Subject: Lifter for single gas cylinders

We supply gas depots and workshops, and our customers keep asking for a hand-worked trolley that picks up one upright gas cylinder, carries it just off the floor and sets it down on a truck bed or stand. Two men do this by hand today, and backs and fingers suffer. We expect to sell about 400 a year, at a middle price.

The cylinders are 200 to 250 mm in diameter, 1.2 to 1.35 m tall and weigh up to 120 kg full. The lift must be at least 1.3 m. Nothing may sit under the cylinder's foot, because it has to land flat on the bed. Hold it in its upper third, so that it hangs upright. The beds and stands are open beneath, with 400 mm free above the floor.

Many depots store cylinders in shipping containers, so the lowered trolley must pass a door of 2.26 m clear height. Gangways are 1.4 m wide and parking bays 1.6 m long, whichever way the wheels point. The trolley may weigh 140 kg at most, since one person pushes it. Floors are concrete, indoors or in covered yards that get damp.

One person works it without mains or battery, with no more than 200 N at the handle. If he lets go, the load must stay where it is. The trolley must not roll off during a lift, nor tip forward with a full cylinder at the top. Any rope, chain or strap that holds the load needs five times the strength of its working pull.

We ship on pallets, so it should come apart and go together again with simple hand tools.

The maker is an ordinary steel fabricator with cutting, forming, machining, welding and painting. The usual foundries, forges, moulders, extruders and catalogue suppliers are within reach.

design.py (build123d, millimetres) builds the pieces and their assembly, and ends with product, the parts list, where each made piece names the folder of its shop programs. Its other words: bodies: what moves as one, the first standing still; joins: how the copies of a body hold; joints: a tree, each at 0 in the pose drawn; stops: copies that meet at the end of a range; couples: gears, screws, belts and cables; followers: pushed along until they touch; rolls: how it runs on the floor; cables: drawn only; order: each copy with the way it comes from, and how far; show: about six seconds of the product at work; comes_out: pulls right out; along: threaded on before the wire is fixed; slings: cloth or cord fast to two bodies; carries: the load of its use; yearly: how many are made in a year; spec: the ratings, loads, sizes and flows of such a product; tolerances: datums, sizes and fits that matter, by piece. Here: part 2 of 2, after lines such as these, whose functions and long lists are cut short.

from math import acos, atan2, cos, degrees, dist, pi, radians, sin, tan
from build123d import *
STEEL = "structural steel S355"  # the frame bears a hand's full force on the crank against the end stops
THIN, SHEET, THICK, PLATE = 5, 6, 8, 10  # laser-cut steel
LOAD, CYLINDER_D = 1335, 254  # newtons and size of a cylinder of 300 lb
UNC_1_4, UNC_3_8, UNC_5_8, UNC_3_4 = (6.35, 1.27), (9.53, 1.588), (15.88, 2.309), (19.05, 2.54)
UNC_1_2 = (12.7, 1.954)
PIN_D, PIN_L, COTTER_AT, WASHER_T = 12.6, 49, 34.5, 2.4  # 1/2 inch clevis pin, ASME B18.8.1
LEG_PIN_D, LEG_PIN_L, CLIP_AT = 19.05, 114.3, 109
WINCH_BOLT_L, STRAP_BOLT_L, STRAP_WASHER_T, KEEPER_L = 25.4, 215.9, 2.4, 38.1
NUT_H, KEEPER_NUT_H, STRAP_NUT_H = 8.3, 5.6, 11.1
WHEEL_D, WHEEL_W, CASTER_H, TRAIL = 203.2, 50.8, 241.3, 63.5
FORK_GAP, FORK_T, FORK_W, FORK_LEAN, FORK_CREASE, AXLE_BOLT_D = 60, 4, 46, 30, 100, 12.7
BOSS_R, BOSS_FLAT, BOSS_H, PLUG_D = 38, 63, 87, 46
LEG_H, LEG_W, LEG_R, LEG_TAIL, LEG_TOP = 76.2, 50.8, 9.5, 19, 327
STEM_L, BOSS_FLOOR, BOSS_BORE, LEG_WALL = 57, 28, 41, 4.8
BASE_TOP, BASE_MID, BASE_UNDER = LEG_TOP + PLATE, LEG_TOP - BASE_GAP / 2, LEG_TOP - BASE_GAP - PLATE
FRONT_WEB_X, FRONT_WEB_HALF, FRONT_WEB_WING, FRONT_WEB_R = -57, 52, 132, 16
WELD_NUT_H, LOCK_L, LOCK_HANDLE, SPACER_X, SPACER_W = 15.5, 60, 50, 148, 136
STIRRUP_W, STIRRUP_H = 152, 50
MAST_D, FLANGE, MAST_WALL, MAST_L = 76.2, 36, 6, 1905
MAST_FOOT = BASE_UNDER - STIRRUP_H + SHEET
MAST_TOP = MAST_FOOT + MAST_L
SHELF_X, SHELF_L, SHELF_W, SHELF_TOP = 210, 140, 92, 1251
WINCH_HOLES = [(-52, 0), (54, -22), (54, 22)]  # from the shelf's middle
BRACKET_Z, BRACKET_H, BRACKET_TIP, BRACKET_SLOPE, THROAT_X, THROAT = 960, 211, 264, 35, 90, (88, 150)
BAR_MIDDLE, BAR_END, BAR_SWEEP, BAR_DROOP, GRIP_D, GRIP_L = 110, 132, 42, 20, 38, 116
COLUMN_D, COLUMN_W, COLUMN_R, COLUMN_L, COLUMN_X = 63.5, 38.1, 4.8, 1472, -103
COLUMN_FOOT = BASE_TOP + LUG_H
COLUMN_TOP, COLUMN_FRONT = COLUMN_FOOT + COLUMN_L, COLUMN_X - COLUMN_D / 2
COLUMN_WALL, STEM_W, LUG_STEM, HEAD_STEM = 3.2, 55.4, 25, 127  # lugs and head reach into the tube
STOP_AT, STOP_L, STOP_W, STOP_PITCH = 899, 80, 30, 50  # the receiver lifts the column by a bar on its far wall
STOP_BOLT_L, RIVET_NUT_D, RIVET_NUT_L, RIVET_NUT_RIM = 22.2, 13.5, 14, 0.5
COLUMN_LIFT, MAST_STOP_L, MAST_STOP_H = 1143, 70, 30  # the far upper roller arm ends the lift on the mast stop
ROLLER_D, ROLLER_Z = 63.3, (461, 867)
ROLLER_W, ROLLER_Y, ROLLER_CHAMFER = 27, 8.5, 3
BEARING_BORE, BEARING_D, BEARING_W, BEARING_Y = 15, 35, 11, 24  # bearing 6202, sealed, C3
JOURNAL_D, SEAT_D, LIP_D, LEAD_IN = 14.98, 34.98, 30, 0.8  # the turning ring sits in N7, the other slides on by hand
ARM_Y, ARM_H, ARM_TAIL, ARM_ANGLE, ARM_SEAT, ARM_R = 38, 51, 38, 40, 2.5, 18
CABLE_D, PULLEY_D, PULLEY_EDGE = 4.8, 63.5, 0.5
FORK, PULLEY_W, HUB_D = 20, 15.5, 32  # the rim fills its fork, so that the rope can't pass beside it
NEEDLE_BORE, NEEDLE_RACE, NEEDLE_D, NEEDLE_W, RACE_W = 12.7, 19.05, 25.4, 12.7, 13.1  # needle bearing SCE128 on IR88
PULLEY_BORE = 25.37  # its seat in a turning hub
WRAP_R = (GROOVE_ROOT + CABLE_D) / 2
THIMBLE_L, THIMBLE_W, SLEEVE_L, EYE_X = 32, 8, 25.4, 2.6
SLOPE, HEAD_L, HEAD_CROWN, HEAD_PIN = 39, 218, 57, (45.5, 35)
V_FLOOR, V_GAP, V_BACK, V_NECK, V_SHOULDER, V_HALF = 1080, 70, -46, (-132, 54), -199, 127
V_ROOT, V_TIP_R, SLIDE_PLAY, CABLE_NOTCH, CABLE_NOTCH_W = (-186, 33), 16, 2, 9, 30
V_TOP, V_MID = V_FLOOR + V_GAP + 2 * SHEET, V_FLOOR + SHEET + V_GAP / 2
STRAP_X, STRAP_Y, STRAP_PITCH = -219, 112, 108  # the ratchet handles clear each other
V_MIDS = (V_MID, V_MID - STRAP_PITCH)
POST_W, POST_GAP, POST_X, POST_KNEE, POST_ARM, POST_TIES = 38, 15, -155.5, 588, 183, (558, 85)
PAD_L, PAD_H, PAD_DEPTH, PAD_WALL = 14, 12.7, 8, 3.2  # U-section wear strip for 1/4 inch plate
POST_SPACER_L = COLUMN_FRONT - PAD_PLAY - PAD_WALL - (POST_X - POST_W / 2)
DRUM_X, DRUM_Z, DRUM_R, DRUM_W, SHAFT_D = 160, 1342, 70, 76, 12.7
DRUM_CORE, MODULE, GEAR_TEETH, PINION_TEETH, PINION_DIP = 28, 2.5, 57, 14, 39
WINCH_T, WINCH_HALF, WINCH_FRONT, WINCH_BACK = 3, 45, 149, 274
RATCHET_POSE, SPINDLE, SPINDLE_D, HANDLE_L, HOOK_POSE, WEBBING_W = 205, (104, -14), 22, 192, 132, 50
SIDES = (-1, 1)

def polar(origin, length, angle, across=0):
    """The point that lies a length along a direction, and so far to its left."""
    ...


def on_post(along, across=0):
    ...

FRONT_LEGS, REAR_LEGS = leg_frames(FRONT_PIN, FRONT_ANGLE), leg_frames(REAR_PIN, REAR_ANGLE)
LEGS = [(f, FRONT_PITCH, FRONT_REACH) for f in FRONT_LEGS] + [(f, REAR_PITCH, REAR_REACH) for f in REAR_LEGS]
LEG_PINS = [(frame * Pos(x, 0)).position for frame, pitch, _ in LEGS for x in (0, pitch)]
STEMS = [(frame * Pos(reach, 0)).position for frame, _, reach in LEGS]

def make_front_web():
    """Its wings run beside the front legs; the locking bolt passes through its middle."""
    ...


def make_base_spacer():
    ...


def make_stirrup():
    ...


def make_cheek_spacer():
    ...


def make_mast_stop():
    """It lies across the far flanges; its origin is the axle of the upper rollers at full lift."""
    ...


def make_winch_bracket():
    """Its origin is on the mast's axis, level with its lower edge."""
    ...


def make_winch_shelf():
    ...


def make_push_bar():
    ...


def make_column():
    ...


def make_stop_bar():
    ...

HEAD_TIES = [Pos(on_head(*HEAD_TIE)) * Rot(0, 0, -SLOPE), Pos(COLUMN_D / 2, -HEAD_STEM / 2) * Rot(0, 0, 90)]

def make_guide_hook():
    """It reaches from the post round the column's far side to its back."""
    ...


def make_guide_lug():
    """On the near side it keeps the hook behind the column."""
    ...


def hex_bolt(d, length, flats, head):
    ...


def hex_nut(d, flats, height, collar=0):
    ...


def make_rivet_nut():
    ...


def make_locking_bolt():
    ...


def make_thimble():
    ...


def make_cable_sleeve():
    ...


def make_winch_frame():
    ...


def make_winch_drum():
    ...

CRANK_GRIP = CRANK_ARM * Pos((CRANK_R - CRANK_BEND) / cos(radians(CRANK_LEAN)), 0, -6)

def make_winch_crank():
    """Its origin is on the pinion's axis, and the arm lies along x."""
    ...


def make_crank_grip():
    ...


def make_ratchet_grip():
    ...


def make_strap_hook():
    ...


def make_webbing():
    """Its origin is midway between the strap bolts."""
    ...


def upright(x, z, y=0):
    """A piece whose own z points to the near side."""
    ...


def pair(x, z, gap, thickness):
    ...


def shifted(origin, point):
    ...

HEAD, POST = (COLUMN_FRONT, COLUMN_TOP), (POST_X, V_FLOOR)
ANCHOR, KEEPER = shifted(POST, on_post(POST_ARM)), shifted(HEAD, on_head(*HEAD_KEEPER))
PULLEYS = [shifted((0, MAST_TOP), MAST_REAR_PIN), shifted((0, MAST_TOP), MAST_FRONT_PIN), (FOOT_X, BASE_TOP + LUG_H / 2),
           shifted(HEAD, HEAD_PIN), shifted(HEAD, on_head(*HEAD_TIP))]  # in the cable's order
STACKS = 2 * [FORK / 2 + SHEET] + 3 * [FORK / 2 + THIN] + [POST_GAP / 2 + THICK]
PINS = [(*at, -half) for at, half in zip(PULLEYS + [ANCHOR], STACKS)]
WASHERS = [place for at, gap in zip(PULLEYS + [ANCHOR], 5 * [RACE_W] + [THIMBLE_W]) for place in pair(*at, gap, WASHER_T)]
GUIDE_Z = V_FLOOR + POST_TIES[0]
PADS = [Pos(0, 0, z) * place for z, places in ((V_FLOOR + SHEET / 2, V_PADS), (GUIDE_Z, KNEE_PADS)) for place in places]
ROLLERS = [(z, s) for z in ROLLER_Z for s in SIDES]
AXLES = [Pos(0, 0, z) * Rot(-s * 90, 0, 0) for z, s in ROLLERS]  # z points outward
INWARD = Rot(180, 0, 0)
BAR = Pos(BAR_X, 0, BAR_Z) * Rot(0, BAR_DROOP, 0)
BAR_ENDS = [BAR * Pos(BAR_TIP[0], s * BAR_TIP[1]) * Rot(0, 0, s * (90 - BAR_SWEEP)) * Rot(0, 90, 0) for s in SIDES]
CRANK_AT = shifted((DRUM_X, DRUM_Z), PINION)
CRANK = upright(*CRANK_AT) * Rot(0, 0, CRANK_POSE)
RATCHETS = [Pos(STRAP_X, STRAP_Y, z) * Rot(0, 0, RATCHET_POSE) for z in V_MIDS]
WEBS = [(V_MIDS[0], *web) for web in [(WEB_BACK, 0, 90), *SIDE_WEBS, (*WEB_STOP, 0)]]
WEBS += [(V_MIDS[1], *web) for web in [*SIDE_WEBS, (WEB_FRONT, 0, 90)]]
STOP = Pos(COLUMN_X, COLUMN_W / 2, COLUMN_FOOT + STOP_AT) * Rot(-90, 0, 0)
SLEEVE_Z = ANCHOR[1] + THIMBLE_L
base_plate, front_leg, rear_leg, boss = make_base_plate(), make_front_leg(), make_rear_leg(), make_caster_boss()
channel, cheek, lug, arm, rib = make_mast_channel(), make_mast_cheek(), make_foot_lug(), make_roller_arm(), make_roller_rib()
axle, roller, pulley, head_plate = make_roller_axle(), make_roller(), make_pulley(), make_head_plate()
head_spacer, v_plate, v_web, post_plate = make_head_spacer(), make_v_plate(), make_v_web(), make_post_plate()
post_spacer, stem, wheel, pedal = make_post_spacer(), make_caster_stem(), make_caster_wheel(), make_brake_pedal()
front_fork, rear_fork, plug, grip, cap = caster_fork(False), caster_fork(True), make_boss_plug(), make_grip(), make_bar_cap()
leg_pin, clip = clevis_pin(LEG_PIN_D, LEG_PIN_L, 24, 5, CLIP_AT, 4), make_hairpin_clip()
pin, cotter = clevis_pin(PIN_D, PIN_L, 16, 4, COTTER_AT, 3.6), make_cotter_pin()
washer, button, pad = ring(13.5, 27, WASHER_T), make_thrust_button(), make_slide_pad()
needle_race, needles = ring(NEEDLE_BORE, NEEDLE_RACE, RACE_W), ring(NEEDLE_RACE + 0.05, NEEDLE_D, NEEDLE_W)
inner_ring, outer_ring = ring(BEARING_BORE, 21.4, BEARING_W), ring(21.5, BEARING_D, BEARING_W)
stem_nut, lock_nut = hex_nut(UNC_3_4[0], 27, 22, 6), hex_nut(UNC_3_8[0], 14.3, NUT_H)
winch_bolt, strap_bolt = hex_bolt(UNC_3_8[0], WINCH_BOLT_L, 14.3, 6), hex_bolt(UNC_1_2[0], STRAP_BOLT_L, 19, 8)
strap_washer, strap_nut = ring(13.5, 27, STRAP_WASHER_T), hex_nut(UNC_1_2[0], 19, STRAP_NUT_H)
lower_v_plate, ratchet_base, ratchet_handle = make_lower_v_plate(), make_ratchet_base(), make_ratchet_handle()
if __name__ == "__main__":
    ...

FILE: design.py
    ratchet_grip, webbing, strap_hook = make_ratchet_grip(), make_webbing(), make_strap_hook()
    rivet_nut, stop_bolt = make_rivet_nut(), hex_bolt(UNC_3_8[0], STOP_BOLT_L, 14.3, 6)
    assembly = Compound(children=[
        *[Pos(0, 0, z) * base_plate for z in (BASE_UNDER, LEG_TOP)],  # Base plate
        Pos(FRONT_WEB_X, 0, BASE_MID) * Rot(0, 0, -90) * upright(0, 0) * make_front_web(),  # Front web-1

        Pos(FRONT_WEB_X, 0, BASE_MID) * Rot(0, 90, 0) * hex_nut(UNC_5_8[0], 27, WELD_NUT_H),  # Weld nut-1
        Pos(SPACER_X, 0, BASE_MID) * Rot(0, 90, 0) * make_base_spacer(),  # Base spacer-1
        Pos(0, 0, BASE_UNDER - STIRRUP_H) * Rot(0, 0, 90) * make_stirrup(),  # Stirrup-1
        Pos(-MAST_D / 2 - LOCK_L, 0, BASE_MID) * Rot(0, -90, 0) * make_locking_bolt(),  # Locking bolt-1
        *[Pos(0, 0, LEG_TOP - LEG_H / 2) * frame * front_leg for frame in FRONT_LEGS],  # Front leg
        *[Pos(0, 0, LEG_TOP - LEG_H / 2) * frame * rear_leg for frame in REAR_LEGS],  # Rear leg
        *[frame * Pos(reach, 0, CASTER_H) * boss for frame, _, reach in LEGS],  # Caster boss
        *[Pos(p.X, p.Y, BASE_TOP) * Rot(0, 0, 90) * leg_pin for p in LEG_PINS],  # Leg pin
        *[Pos(p.X, p.Y, BASE_TOP - CLIP_AT) * Rot(0, 0, 90 if p.X < 0 else -90) * clip for p in LEG_PINS],  # Hairpin clip
        *[Pos(p) * stem for p in STEMS],  # Caster stem
        *[Pos(p) * front_fork for p in STEMS[:2]],  # Front caster fork
        *[Pos(p) * rear_fork for p in STEMS[2:]],  # Rear caster fork
        *[upright(p.X + TRAIL, WHEEL_D / 2, p.Y) * wheel for p in STEMS],  # Caster wheel
        *[Pos(p.X + TRAIL, p.Y + FORK_GAP / 2 + FORK_T + 3.2, WHEEL_D / 2) * Rot(-90, 0, 0) * pedal for p in STEMS[2:]],  # Brake pedal
        *[Pos(p.X, p.Y, CASTER_H + BOSS_FLOOR) * stem_nut for p in STEMS],  # Stem lock nut
        *[Pos(p.X, p.Y, CASTER_H + BOSS_H) * plug for p in STEMS],  # Boss plug
        *[Pos(0, 0, MAST_FOOT) * Rot(0, 0, a) * channel for a in (180, 0)],  # Mast channel
        *[place * cheek for place in pair(0, MAST_TOP, FORK, SHEET)],  # Mast cheek
        Pos(0, 0, MAST_TOP) * make_cheek_spacer(),  # Cheek spacer-1
        upright(0, ROLLER_Z[1] + COLUMN_LIFT, FLANGE + PLATE) * make_mast_stop(),  # Mast stop-1
        upright(0, BRACKET_Z, PLATE / 2) * make_winch_bracket(),  # Winch bracket-1
        Pos(SHELF_X, 0, SHELF_TOP - PLATE) * make_winch_shelf(),  # Winch shelf-1
        BAR * make_push_bar(),  # Push bar-1
        *[place * grip for place in BAR_ENDS],  # Grip
        *[place * cap for place in BAR_ENDS],  # Bar cap
        upright(DRUM_X, DRUM_Z) * make_winch_frame(),  # Winch frame-1
        upright(DRUM_X, DRUM_Z) * make_winch_drum(),  # Winch drum-1
        CRANK * make_winch_crank(),  # Winch crank-1
        CRANK * CRANK_GRIP * make_crank_grip(),  # Crank grip-1
        *[Pos(SHELF_X + x, y, SHELF_TOP + WINCH_T) * winch_bolt for x, y in WINCH_HOLES],  # Winch bolt
        *[Pos(SHELF_X + x, y, SHELF_TOP - PLATE) * INWARD * lock_nut for x, y in WINCH_HOLES],  # Winch lock nut
        Pos(COLUMN_X, 0, COLUMN_FOOT) * make_column(),  # Column-1
        *[STOP * Pos(0, s * STOP_PITCH / 2) * rivet_nut for s in SIDES],  # Rivet nut
        STOP * Pos(0, 0, RIVET_NUT_RIM) * make_stop_bar(),  # Stop bar-1
        *[STOP * Pos(0, s * STOP_PITCH / 2, RIVET_NUT_RIM + SHEET) * stop_bolt for s in SIDES],  # Stop bolt
        *[place * lug for place in pair(*PULLEYS[2], FORK, THIN)],  # Foot lug
        *[place * Pos(0, 0, ARM_Y) * arm for place in AXLES],  # Roller arm
        *[Pos(0, 0, z - s * PLATE / 2) * Rot(90 - s * 90, 0, 0) * rib for z, s in ROLLERS],  # Roller rib
        *[place * Pos(0, 0, BEARING_Y + BEARING_W) * INWARD * axle for place in AXLES],  # Roller axle
        *[place * Pos(0, 0, ROLLER_Y) * roller for place in AXLES],  # Roller
        *[place * Pos(0, 0, ROLLER_Y) * button for place in AXLES],  # Thrust button
        *[place * Pos(0, 0, BEARING_Y) * inner_ring for place in AXLES],  # Bearing inner ring
        *[place * Pos(0, 0, BEARING_Y) * outer_ring for place in AXLES],  # Bearing outer ring
        *[place * head_plate for place in pair(*HEAD, FORK, THIN)],  # Head plate
        *[upright(*HEAD) * place * Rot(90, 0, 0) * Pos(0, 0, -THIN / 2) * head_spacer for place in HEAD_TIES],  # Head spacer
        upright(*KEEPER, -STACKS[4]) * hex_bolt(UNC_1_4[0], KEEPER_L, 11.1, 4),  # Keeper bolt-1
        upright(*KEEPER, STACKS[4]) * INWARD * hex_nut(UNC_1_4[0], 11.1, KEEPER_NUT_H),  # Keeper lock nut-1
        *[upright(*at) * pulley for at in PULLEYS],  # Pulley
        *[upright(*at, NEEDLE_W / 2) * needles for at in PULLEYS],  # Needle bearing
        *[upright(*at, RACE_W / 2) * needle_race for at in PULLEYS],  # Needle inner ring
        *[place * washer for place in WASHERS],  # Pulley washer
        *[upright(*at) * pin for at in PINS],  # Clevis pin
        *[Pos(x, y + COTTER_AT, z) * cotter for x, z, y in PINS],  # Cotter pin
        *[Pos(0, 0, z) * v_plate for z in (V_FLOOR, V_TOP - SHEET)],  # V plate
        *[Pos(0, 0, z - STRAP_PITCH) * lower_v_plate for z in (V_FLOOR, V_TOP - SHEET)],  # Lower V plate
        *[Pos(x, y, z) * Rot(0, 0, a) * upright(0, 0, SHEET / 2) * v_web for z, x, y, a in WEBS],  # V web
        *[place * post_plate for place in pair(*POST, POST_GAP, THICK)],  # Post plate
        Pos(POST_X - (POST_W - POST_SPACER_L) / 2, 0, GUIDE_Z - SHEET / 2) * post_spacer,  # Post spacer-1
        upright(*shifted(POST, on_post(POST_TIES[1]))) * Rot(0, 0, 90 - SLOPE) * Rot(-90, 0, 0) * post_spacer,  # Post spacer-2
        Pos(0, 0, GUIDE_Z - SHEET / 2) * make_guide_hook(),  # Guide hook-1
        Pos(0, 0, GUIDE_Z - SHEET / 2) * make_guide_lug(),  # Guide lug-1
        *[place * upright(0, 0) * Rot(0, 0, -90) * pad for place in PADS],  # Slide pad
        upright(*ANCHOR) * make_thimble(),  # Thimble-1
        Pos(ANCHOR[0], 0, SLEEVE_Z) * make_cable_sleeve(),  # Cable sleeve-1

        *[Pos(STRAP_X, s * STRAP_Y, V_TOP) * strap_bolt for s in SIDES],  # Strap bolt
        *[Pos(STRAP_X, s * STRAP_Y, V_FLOOR - STRAP_PITCH) * INWARD * strap_washer for s in SIDES],  # Strap washer
        *[Pos(STRAP_X, s * STRAP_Y, V_FLOOR - STRAP_PITCH - STRAP_WASHER_T) * INWARD * strap_nut for s in SIDES],  # Strap nut
        *[place * ratchet_base for place in RATCHETS],  # Ratchet base
        *[place * Pos(SPINDLE) * ratchet_handle for place in RATCHETS],  # Ratchet handle
        *[place * Pos(SPINDLE[0] + HANDLE_L, 0) * ratchet_grip for place in RATCHETS],  # Ratchet grip
        *[Pos(STRAP_X, 0, z) * webbing for z in V_MIDS],  # Webbing
        *[Pos(STRAP_X, -STRAP_Y, z) * Rot(0, 0, HOOK_POSE) * strap_hook for z in V_MIDS],  # Strap hook
    ])


# ---- The product

def copies(name, *numbers):
    return [f"{name}-{n}" for n in numbers]


def made(names, finish, material=STEEL):
    return {n: {"folder": n.lower().replace(" ", "_"), "material": material, "finish": finish} for n in names}


def bought(name, finish="zinc steel", material="steel", **more):
    return {"bought": name, "finish": finish, "material": material, **more}


def thread(size, male, start, end):
    return [{"male": male, "d": size[0], "pitch": size[1], "from": [0, 0, start], "to": [0, 0, end]}]


def put(names, way, travel):
    return {"put": [names] if isinstance(names, str) else names, "from": list(way), "travel": travel}


def group(name, first, *steps):
    return {"group": name, "steps": [{"put": [first]}, *steps]}


def axis_of(place, way=(0, 0, 1)):
    return tuple((place * Pos(way)).position - place.position)


def hinge(name, on, at, axis, **more):
    return {"name": name, "type": "hinge", "on": on, "moves": name, "at": list(at), "axis": list(axis), **more}


def wrap(body, centre, radius, start, end, pitch=0):
    """The cable's way round a pulley or drum, between two angles seen from the near side."""
    turn, steps = 1 if end > start else -1, abs(end - start) // 45 + 1
    angles = [start + (end - start) * k / steps for k in range(steps + 1)]
    return [[body, [x, (a - end) / 360 * pitch, z], [-turn * sin(radians(a)), 0, turn * cos(radians(a))]]
            for a in angles for x, z in [polar(centre, radius, a)]]


UP, DOWN, FRONT, BACK, NEAR, FAR = (0, 0, 1), (0, 0, -1), (-1, 0, 0), (1, 0, 0), (0, -1, 0), (0, 1, 0)
YELLOW, BLUE, PLATED = "#e8e400 paint", "#0808e8 paint", "#c8c400 paint"
CASTER = "swivel stem caster 8 x 2 in, 3/4-10 stem, 400 kg (rear ones with side brake)"
WINCH = "hand winch with automatic load brake, 4.1:1, 360 kg"
STRAP = "ratchet strap 2 in x 0.9 m with flat hook and eye for 1/2 in bolt, breaking strength 44 kN"
ROPE = "wire rope 3/16 in 7 x 19 galvanised, 18 kN, 6 m, with swaged thimble eye"
NEEDLE = "drawn cup needle bearing SCE128 with inner ring IR88, 1/2 x 1 x 1/2 in, greased"
CYLINDER_X = sum(V_ROOT) - CYLINDER_D / 2 / sin(radians(45))  # its centre, seated in the V
RECEIVER_DROP = ROLLER_Z[1] + ARM_H / 2 - V_FLOOR
RECEIVER_LIFT = COLUMN_FOOT + STOP_AT - STOP_L / 2 - V_TOP
# The receiver rises alone, then takes the column along: pads and needle bearings drag less than the column weighs
HOIST = [RECEIVER_DROP, RECEIVER_LIFT + COLUMN_LIFT]
DRUM_PITCH_R = DRUM_CORE + CABLE_D / 2
CABLE_PER_DEGREE = radians(DRUM_PITCH_R)
CRANK_PER_MM = GEAR_TEETH / PINION_TEETH / CABLE_PER_DEGREE
LEG_NAMES = copies("Front leg", 1, 2) + copies("Rear leg", 1, 2)
FORK_NAMES = copies("Front caster fork", 1, 2) + copies("Rear caster fork", 1, 2)
PULLEY_ON = ["frame", "frame", "column", "head", "head"]
FOUR, FIVE, EIGHT = range(1, 5), range(1, 6), range(1, 9)
STRAP_PARTS = [c for n in ("Ratchet base", "Ratchet handle", "Ratchet grip", "Webbing", "Strap hook") for c in copies(n, 1, 2)]


def washers_of(k):
    return copies("Pulley washer", 2 * k - 1, 2 * k)


def pin_parts(k):
    return [f"Clevis pin-{k}", f"Cotter pin-{k}", *washers_of(k)]


def pinned(k):
    return [put(f"Clevis pin-{k}", NEAR, 60), put(f"Cotter pin-{k}", UP, 45)]


def pulley_steps(k, way):
    return [group(f"pulley {k}", f"Pulley-{k}", put([f"Needle bearing-{k}", f"Needle inner ring-{k}"], NEAR, 20),
                  *[put(w, side, 5) for w, side in zip(washers_of(k), (NEAR, FAR))]), put(f"@pulley {k}", way, 90), *pinned(k)]

def leg_steps(k):
    out = axis_of(LEGS[k - 1][0], BACK)
    caster = [f"Caster stem-{k}", FORK_NAMES[k - 1], f"Caster wheel-{k}"] + [f"Brake pedal-{k - 2}"] * (k > 2)
    return [group(f"leg {k}", LEG_NAMES[k - 1], put(f"Caster boss-{k}", out, 20), put(caster, DOWN, 70),
                  put(f"Stem lock nut-{k}", UP, 70), put(f"Boss plug-{k}", UP, 20)), put(f"@leg {k}", out, 250)]


def roller_steps(k):
    s = ROLLERS[k - 1][1]
    return [group(f"roller {k}", f"Roller-{k}", put([f"Bearing inner ring-{k}", f"Bearing outer ring-{k}"], (0, s, 0), 25),
                  put(f"Thrust button-{k}", (0, -s, 0), 15)),
            {"put": [f"@roller {k}"], "path": [[0, -s * (ROLLER_Y + ROLLER_W - BEARING_Y + 0.5), 0], [100, 0, 0]]}]


def pad_steps():
    return [{"put": [f"Slide pad-{k}"], "path": [axis_of(place, (-PAD_DEPTH, 0, 0)), [0, 0, -30]]} for k, place in enumerate(PADS, 1)]


def wound(mm):
    """All that turns when so much cable is wound in."""
    first = min(mm, RECEIVER_LIFT)
    runs = (-mm, -mm, first, -first, -first)
    return {"crank": mm * CRANK_PER_MM, **{f"pulley {k}": degrees(run / WRAP_R) for k, run in zip(FIVE, runs)},
            **{f"roller {k}": degrees(s * (mm - first) / (ROLLER_D / 2)) for k, s in zip(FOUR, (-1, -1, 1, 1))}}


product = {
    "name": "Gas cylinder lifter",
    "yearly": 400,
    "pieces": {
        **made(["Base plate", "Front web", "Base spacer", "Stirrup", "Front leg", "Rear leg"], YELLOW),
        **made(["Caster boss"], YELLOW, "cast steel"),
        **made(["Mast channel", "Mast cheek", "Cheek spacer", "Mast stop", "Winch bracket", "Winch shelf", "Push bar", "Column",
                "Foot lug", "Roller arm", "Roller rib", "Roller axle", "Head plate", "Head spacer", "V plate", "Lower V plate", "V web",
                "Post plate", "Post spacer", "Guide hook", "Guide lug", "Stop bar"], BLUE),
        **made(["Slide pad", "Thrust button"], "#0808e8 plastic", "acetal (POM)"),
        **made(["Roller"], "zinc steel", "steel C45"),
        **made(["Pulley"], "#7c7c80 steel", "steel C45"),
        "Bearing inner ring": {"bought": "BEARING 6202"}, "Bearing outer ring": {"bought": "BEARING 6202"},
        "Needle bearing": bought(NEEDLE, "steel"), "Needle inner ring": bought(NEEDLE, "steel"),
        "Caster stem": bought(CASTER, threads=thread(UNC_3_4, True, CASTER_H + STEM_L, CASTER_H + 10)),
        "Front caster fork": bought(CASTER), "Rear caster fork": bought(CASTER), "Brake pedal": bought(CASTER),
        "Caster wheel": bought(CASTER, "black plastic", "phenolic"),
        "Stem lock nut": bought("nylon-insert lock nut 3/4-10", threads=thread(UNC_3_4, False, 0, 22)),
        "Boss plug": bought("ribbed round end plug 1 5/8 in", "#38383c plastic", "LDPE", flexible=True),
        "Leg pin": bought("clevis pin 3/4 x 4 1/2 in"),
        "Hairpin clip": bought("hairpin clip 0.093 x 2 5/16 in", material="spring steel", flexible=True),
        "Weld nut": bought("heavy hex nut 5/8-11, plain, for welding", YELLOW, threads=thread(UNC_5_8, False, 0, WELD_NUT_H)),
        "Locking bolt": bought("cross handle bolt 5/8-11 with hex socket", threads=thread(UNC_5_8, True, 0, -LOCK_L)),
        "Grip": bought("handle grip for 1 in tube", "black rubber", "rubber"),
        "Bar cap": bought("round vinyl cap 1 in", "black rubber", "rubber"),
        "Winch frame": bought(WINCH), "Winch drum": bought(WINCH), "Winch crank": bought(WINCH),
        "Crank grip": bought(WINCH, "#d8400c plastic", "PP"),
        "Winch bolt": bought("hex bolt 3/8-16 x 1 in", threads=thread(UNC_3_8, True, 0, -WINCH_BOLT_L)),
        "Winch lock nut": bought("all-metal centre-lock nut 3/8-16", threads=thread(UNC_3_8, False, 0, NUT_H)),
        "Rivet nut": bought("rivet nut 3/8-16, small rim", set=True, threads=thread(UNC_3_8, False, -COLUMN_WALL, -RIVET_NUT_L)),
        "Stop bolt": bought("hex bolt 3/8-16 x 7/8 in, grade 5, thread lock", threads=thread(UNC_3_8, True, 0, -STOP_BOLT_L)),
        # Keeper and strap bolts serve as pins across a gap: their lock nuts are run up only snug
        "Keeper bolt": bought("hex bolt 1/4-20 x 1 1/2 in", threads=thread(UNC_1_4, True, -19, -KEEPER_L)),
        "Keeper lock nut": bought("all-metal centre-lock nut 1/4-20", threads=thread(UNC_1_4, False, 0, KEEPER_NUT_H)),
        "Pulley washer": bought("flat washer 1/2 in SAE"),
        "Clevis pin": bought("clevis pin 1/2 x 1 15/16 in"),
        "Cotter pin": bought("cotter pin 1/8 x 1 1/2 in", set=True),
        "Thimble": bought(ROPE), "Cable sleeve": bought(ROPE, material="copper"),
        "Strap bolt": bought("hex bolt 1/2-13 x 8 1/2 in, grade 8", threads=thread(UNC_1_2, True, 38.1 - STRAP_BOLT_L, -STRAP_BOLT_L)),
        "Strap washer": bought("flat washer 1/2 in SAE"),
        "Strap nut": bought("all-metal centre-lock nut 1/2-13", threads=thread(UNC_1_2, False, 0, STRAP_NUT_H)),
        "Ratchet base": bought(STRAP, PLATED), "Ratchet handle": bought(STRAP, PLATED), "Strap hook": bought(STRAP, PLATED),
        "Ratchet grip": bought(STRAP, "aluminium", "aluminium"),
        "Webbing": bought(STRAP, "#ecec78 fabric", "fabric"),
    },
    "bodies": {
        "frame": ["Base plate-1"],  # with the locking bolt, which is turned by hand only to fit the mast
        "column": ["Column-1", "Stop bar-1", "Needle inner ring-3", *pin_parts(3),
                   *[c for n in ("Foot lug", "Rivet nut", "Stop bolt") for c in copies(n, 1, 2)],
                   *[c for n in ("Roller arm", "Roller rib", "Roller axle", "Bearing inner ring") for c in copies(n, *FOUR)]],
        "head": [*copies("Head plate", 1, 2), *copies("Head spacer", 1, 2), "Keeper bolt-1", "Keeper lock nut-1",
                 *copies("Needle inner ring", 4, 5), *pin_parts(4), *pin_parts(5)],
        "receiver": [*[c for n in ("V plate", "Lower V plate", "Post plate", "Post spacer", "Strap bolt", "Strap washer", "Strap nut")
                       for c in copies(n, 1, 2)], *copies("V web", *range(1, len(WEBS) + 1)), "Guide hook-1", "Guide lug-1",
                     *copies("Slide pad", *range(1, len(PADS) + 1)), *pin_parts(6),
                     "Thimble-1", "Cable sleeve-1"],  # the eye can swing on its pin
        **{f"strap base {k}": [f"Ratchet base-{k}", f"Webbing-{k}"] for k in (1, 2)},
        **{f"strap hook {k}": [f"Strap hook-{k}"] for k in (1, 2)},
        **{f"ratchet {k}": [f"Ratchet handle-{k}", f"Ratchet grip-{k}"] for k in (1, 2)},
        "crank": ["Winch crank-1", "Crank grip-1"],
        "drum": ["Winch drum-1"],
        **{f"pulley {k}": [f"Pulley-{k}", f"Needle bearing-{k}"] for k in FIVE},
        **{f"roller {k}": [f"Roller-{k}", f"Bearing outer ring-{k}", f"Thrust button-{k}"] for k in FOUR},
        **{f"swivel {k}": [FORK_NAMES[k - 1]] for k in FOUR},
        **{f"wheel {k}": [f"Caster wheel-{k}"] for k in FOUR},
        **{f"brake {k}": [f"Brake pedal-{k}"] for k in (1, 2)},
    },
    "joins": [  # all welds are MIG fillets, plugs or seams
        *[[a, b, "weld"] for a in ("Front web-1", "Base spacer-1") for b in copies("Base plate", 1, 2)],
        ["Stirrup-1", "Base plate-1", "weld"], ["Weld nut-1", "Front web-1", "weld"],
        *[[LEG_NAMES[k - 1], f"Caster boss-{k}", "weld"] for k in FOUR],
        *[[f"Boss plug-{k}", f"Caster boss-{k}", "press"] for k in FOUR],
        *[[f"Leg pin-{k}", "Base plate-2", "rests"] for k in EIGHT],  # it hangs by its head; the clip makes it captive
        *[[f"Hairpin clip-{k}", f"Leg pin-{k}", "snap"] for k in EIGHT],
        ["Mast channel-1", "Mast channel-2", "weld"],  # ground flush: the cable runs close by
        ["Mast stop-1", "Mast channel-2", "weld"],
        *[[f"Mast cheek-{k}", b, "weld"] for k in (1, 2) for b in (f"Mast channel-{k}", "Cheek spacer-1")],
        *[["Winch bracket-1", b, "weld"] for b in ("Mast channel-1", "Mast channel-2", "Winch shelf-1", "Push bar-1")],
        *[[a, "Push bar-1", "press"] for a in copies("Grip", 1, 2) + copies("Bar cap", 1, 2)],
        *[[a, "Column-1", "weld"] for a in copies("Foot lug", 1, 2) + copies("Roller arm", *FOUR) + copies("Roller rib", *FOUR)],
        *[[f"{n}-{k}", f"Roller arm-{k}", "weld"] for n in ("Roller rib", "Roller axle") for k in FOUR],
        *[[f"{n}-{k}", f"Roller-{k}", "press"] for n in ("Bearing outer ring", "Thrust button") for k in FOUR],
        *[[a, "Column-1", "stake"] for a in copies("Rivet nut", 1, 2)],  # pulled until it bulges behind the wall
        *[[f"Needle bearing-{k}", f"Pulley-{k}", "press"] for k in FIVE],
        *[[a, b, "weld"] for a in copies("Head spacer", 1, 2) for b in copies("Head plate", 1, 2)],
        *[[a, b, "weld"] for a in copies("V web", *FOUR) + copies("Post plate", 1, 2) for b in copies("V plate", 1, 2)],
        *[[a, b, "weld"] for a in copies("V web", 5, 6, 7) + copies("Post plate", 1, 2) for b in copies("Lower V plate", 1, 2)],
        *[[a, b, "weld"] for a in copies("Post spacer", 1, 2) for b in copies("Post plate", 1, 2)],
        ["Guide lug-1", "Post plate-1", "weld"], ["Guide hook-1", "Post plate-2", "weld"],
    ],
    "joints": [
        hinge("crank", "frame", (CRANK_AT[0], 0, CRANK_AT[1]), NEAR, range=[mm * CRANK_PER_MM for mm in HOIST],
              holds_by=["Winch crank-1", "Winch frame-1"]),  # clockwise raises; the load brake holds
        hinge("drum", "frame", (DRUM_X, 0, DRUM_Z), FAR),
        {"name": "column", "type": "slide", "on": "frame", "moves": "column", "at": [0, 0, ROLLER_Z[0]], "axis": UP,
         "range": [0, COLUMN_LIFT]},
        {"name": "head", "type": "slide", "on": "column", "moves": "head", "at": [COLUMN_X, 0, COLUMN_TOP], "axis": UP,
         "range": [0, HEAD_STEM], "comes_out": True},
        {"name": "receiver", "type": "slide", "on": "frame", "moves": "receiver", "at": [COLUMN_X, 0, V_MID], "axis": UP,
         "range": HOIST},  # it slides on the column; its lift through both stages is counted from the frame
        *[hinge(f"strap base {k}", "receiver", (STRAP_X, STRAP_Y, z), UP, slack=True) for k, z in enumerate(V_MIDS, 1)],
        *[hinge(f"strap hook {k}", "receiver", (STRAP_X, -STRAP_Y, z), UP, slack=True) for k, z in enumerate(V_MIDS, 1)],  # it also unhooks
        *[hinge(f"ratchet {k}", f"strap base {k}", (place * Pos(SPINDLE)).position, DOWN, range=[-15, 165],
                holds_by=[f"Ratchet handle-{k}", f"Ratchet base-{k}"]) for k, place in enumerate(RATCHETS, 1)],
        *[hinge(f"pulley {k}", PULLEY_ON[k - 1], (x, 0, z), NEAR) for k, (x, z) in enumerate(PULLEYS, 1)],
        *[hinge(f"roller {k}", "column", (0, s * (BEARING_Y + BEARING_W / 2), z), NEAR) for k, (z, s) in enumerate(ROLLERS, 1)],
        *[hinge(f"swivel {k}", "frame", (p.X, p.Y, CASTER_H), UP) for k, p in enumerate(STEMS, 1)],
        *[hinge(f"wheel {k}", f"swivel {k}", (p.X + TRAIL, p.Y, WHEEL_D / 2), FAR) for k, p in enumerate(STEMS, 1)],
        *[hinge(f"brake {k}", f"swivel {k + 2}", (p.X + TRAIL, p.Y, WHEEL_D / 2), FAR, range=[0, 25],
                holds_by=[f"Brake pedal-{k}", f"Rear caster fork-{k}"]) for k, p in enumerate(STEMS[2:], 1)],
    ],
    "stops": [
        {"joint": "column", "at": 0, "between": ["Foot lug-1", "Base plate-2"]},
        {"joint": "column", "at": COLUMN_LIFT, "between": ["Roller arm-4", "Mast stop-1"]},
        {"joint": "receiver", "at": RECEIVER_DROP, "between": ["V plate-1", "Roller arm-3"]},
        {"joint": "receiver", "at": HOIST[1], "between": ["V plate-2", "Stop bar-1"]},
        {"joint": "head", "at": 0, "between": ["Head plate-1", "Column-1"]},
    ],
    "couples": [
        {"follows": "drum", "drive": "crank", "ratio": PINION_TEETH / GEAR_TEETH, "between": ["Winch drum-1", "Winch crank-1"]},
        {"follows": "receiver", "drive": "drum", "ratio": CABLE_PER_DEGREE, "cable": True, "drum": "Winch drum-1"},
    ],
    "followers": [{"joint": "column", "between": ["Stop bar-1", "V plate-2"], "toward": -1}],
    "slings": [[f"Webbing-{k}", f"strap base {k}", f"strap hook {k}"] for k in (1, 2)],  # the ratchet winds it in and frees it
    "rolls": {"along": BACK, "wheels": [[f"wheel {k}", f"Caster wheel-{k}"] for k in FOUR]},
    "cables": [{"d": CABLE_D, "finish": "zinc steel", "through": [
        ["drum", [DRUM_X, -4.5 * CABLE_D, DRUM_Z], FRONT],
        *wrap("frame", (DRUM_X, DRUM_Z), DRUM_PITCH_R, -1620, 4, CABLE_D),
        *wrap("frame", PULLEYS[0], WRAP_R, 4, 79), *wrap("frame", PULLEYS[1], WRAP_R, 79, 180),
        *wrap("column", PULLEYS[2], WRAP_R, 0, -181), *wrap("head", PULLEYS[3], WRAP_R, -1, 62),
        *wrap("head", PULLEYS[4], WRAP_R, 62, 183),
        *[["receiver", [ANCHOR[0] - EYE_X, 0, z], DOWN] for z in (SLEEVE_Z + SLEEVE_L, SLEEVE_Z)],
        *wrap("receiver", ANCHOR, 10.4, 165, 375),
        *[["receiver", [ANCHOR[0] + EYE_X, 0, z], UP] for z in (SLEEVE_Z, SLEEVE_Z + SLEEVE_L + 10)]]}],
    "order": [
        group("base", "Front web-1", put("Weld nut-1", BACK, 20), put("Base plate-1", DOWN, 20), put("Stirrup-1", DOWN, 20),
              put("Base spacer-1", UP, 20), put("Base plate-2", UP, 20)),
        {"put": ["@base"]},
        *[step for k in FOUR for step in leg_steps(k)],
        put(copies("Leg pin", *EIGHT), UP, 120),
        put(copies("Hairpin clip", *FOUR), FRONT, 40), put(copies("Hairpin clip", 5, 6, 7, 8), BACK, 40),
        group("mast", "Mast channel-1", put("Mast channel-2", FAR, 20),
              group("cheeks", "Mast cheek-1", put("Cheek spacer-1", FAR, 20), put("Mast cheek-2", FAR, 20)), put("@cheeks", UP, 70),
              put("Mast stop-1", FAR, 20), put("Winch bracket-1", BACK, 20), put("Winch shelf-1", UP, 20),
              put("Push bar-1", BACK, 30),
              group("column", "Column-1", put(copies("Foot lug", 1, 2), DOWN, 40),
                    *[put(f"{n}-{k}", (0, s, 0), 40) for n in ("Roller arm", "Roller axle", "Roller rib")
                      for k, (_, s) in enumerate(ROLLERS, 1)],
                    *[step for k in FOUR for step in roller_steps(k)], *pulley_steps(3, DOWN),
                    group("receiver", "Post plate-1", put(copies("Post spacer", 1, 2), FAR, 20), put("Post plate-2", FAR, 20),
                          put("V plate-2", DOWN, 200), put(copies("V web", *FOUR), DOWN, 20), put("V plate-1", DOWN, 130),
                          put("Lower V plate-2", DOWN, 90), put(copies("V web", 5, 6, 7), DOWN, 20), put("Lower V plate-1", DOWN, 20),
                          put("Guide hook-1", FAR, 40), put("Guide lug-1", NEAR, 20), *pad_steps()),
                    put("@receiver", UP, 930), put(copies("Rivet nut", 1, 2), FAR, 20),
                    put("Stop bar-1", FAR, 20), put(copies("Stop bolt", 1, 2), FAR, 20),
                    group("head", "Head plate-1", put(copies("Head spacer", 1, 2), FAR, 20), put("Head plate-2", FAR, 20)),
                    put("@head", UP, 140)),
              {"put": ["@column"], "path": [[0, 0, -720], [-200, 0, 0]]}),
        put("@mast", UP, 160), put("Locking bolt-1", FRONT, 40),
        put(["Winch frame-1", "Winch drum-1", "Winch crank-1", "Crank grip-1"], UP, 30),
        put("Winch lock nut-1", NEAR, 60), {"put": ["Winch bolt-1"], "path": [[0, 0, 27], [-90, 0, 0], [0, -80, 0]]},
        {"put": copies("Winch bolt", 2, 3), "path": [[0, 0, 27], [50, 0, 0]]}, put(copies("Winch lock nut", 2, 3), DOWN, 20),
        *[step for k in (1, 2, 4, 5) for step in pulley_steps(k, UP)],
        put("Keeper bolt-1", NEAR, 45), put("Keeper lock nut-1", FAR, 15),
        put(["Thimble-1", "Cable sleeve-1"], FRONT, 40), put(washers_of(6), FRONT, 40), *pinned(6),
        put(STRAP_PARTS, FRONT, 80), put(copies("Strap bolt", 1, 2), UP, 225),
        put(copies("Strap washer", 1, 2), DOWN, 30), put(copies("Strap nut", 1, 2), DOWN, 30),
        *[put(f"{n}-{k}", axis_of(end), GRIP_L + 5) for n in ("Grip", "Bar cap") for k, end in enumerate(BAR_ENDS, 1)],
    ],
    "show": [{"move": {"ratchet 1": 70, "ratchet 2": 70}, "seconds": 0.5}, {"move": {"ratchet 1": 0, "ratchet 2": 0}, "seconds": 0.5},
             {"move": wound(RECEIVER_LIFT), "seconds": 0.8}, {"move": {"roll": -300}, "seconds": 1},
             {"move": wound(1100), "seconds": 3.5, "steady": True}],
    "carries": [{"on": copies("V plate", 1, 2) + copies("Lower V plate", 1, 2), "newtons": LOAD}],
    "tolerances": {
        "Roller": {"features": [{"at": [SEAT_D / 2, 0, ROLLER_W - BEARING_W], "size": "JS7"}]},
        "Roller axle": {"features": [{"at": [JOURNAL_D / 2, 0, BEARING_W / 2], "size": "js7"}]},
        "Pulley": {"features": [{"at": [PULLEY_BORE / 2, 0, 0], "size": "JS7"}]},
    },
    "spec": {
        "size": [1243, 941, 2182], "grams": 128900,
        "work": [{"drive": "crank", "by": "arm", "out": "receiver", "travel": 1400, "newtons": LOAD}],
        "loads": [{"on": "V plate-2", "newtons": LOAD, "way": DOWN, "at": [CYLINDER_X, 0, V_MID]},
                  {"joint": "crank", "newtons": 250}],
    },
}
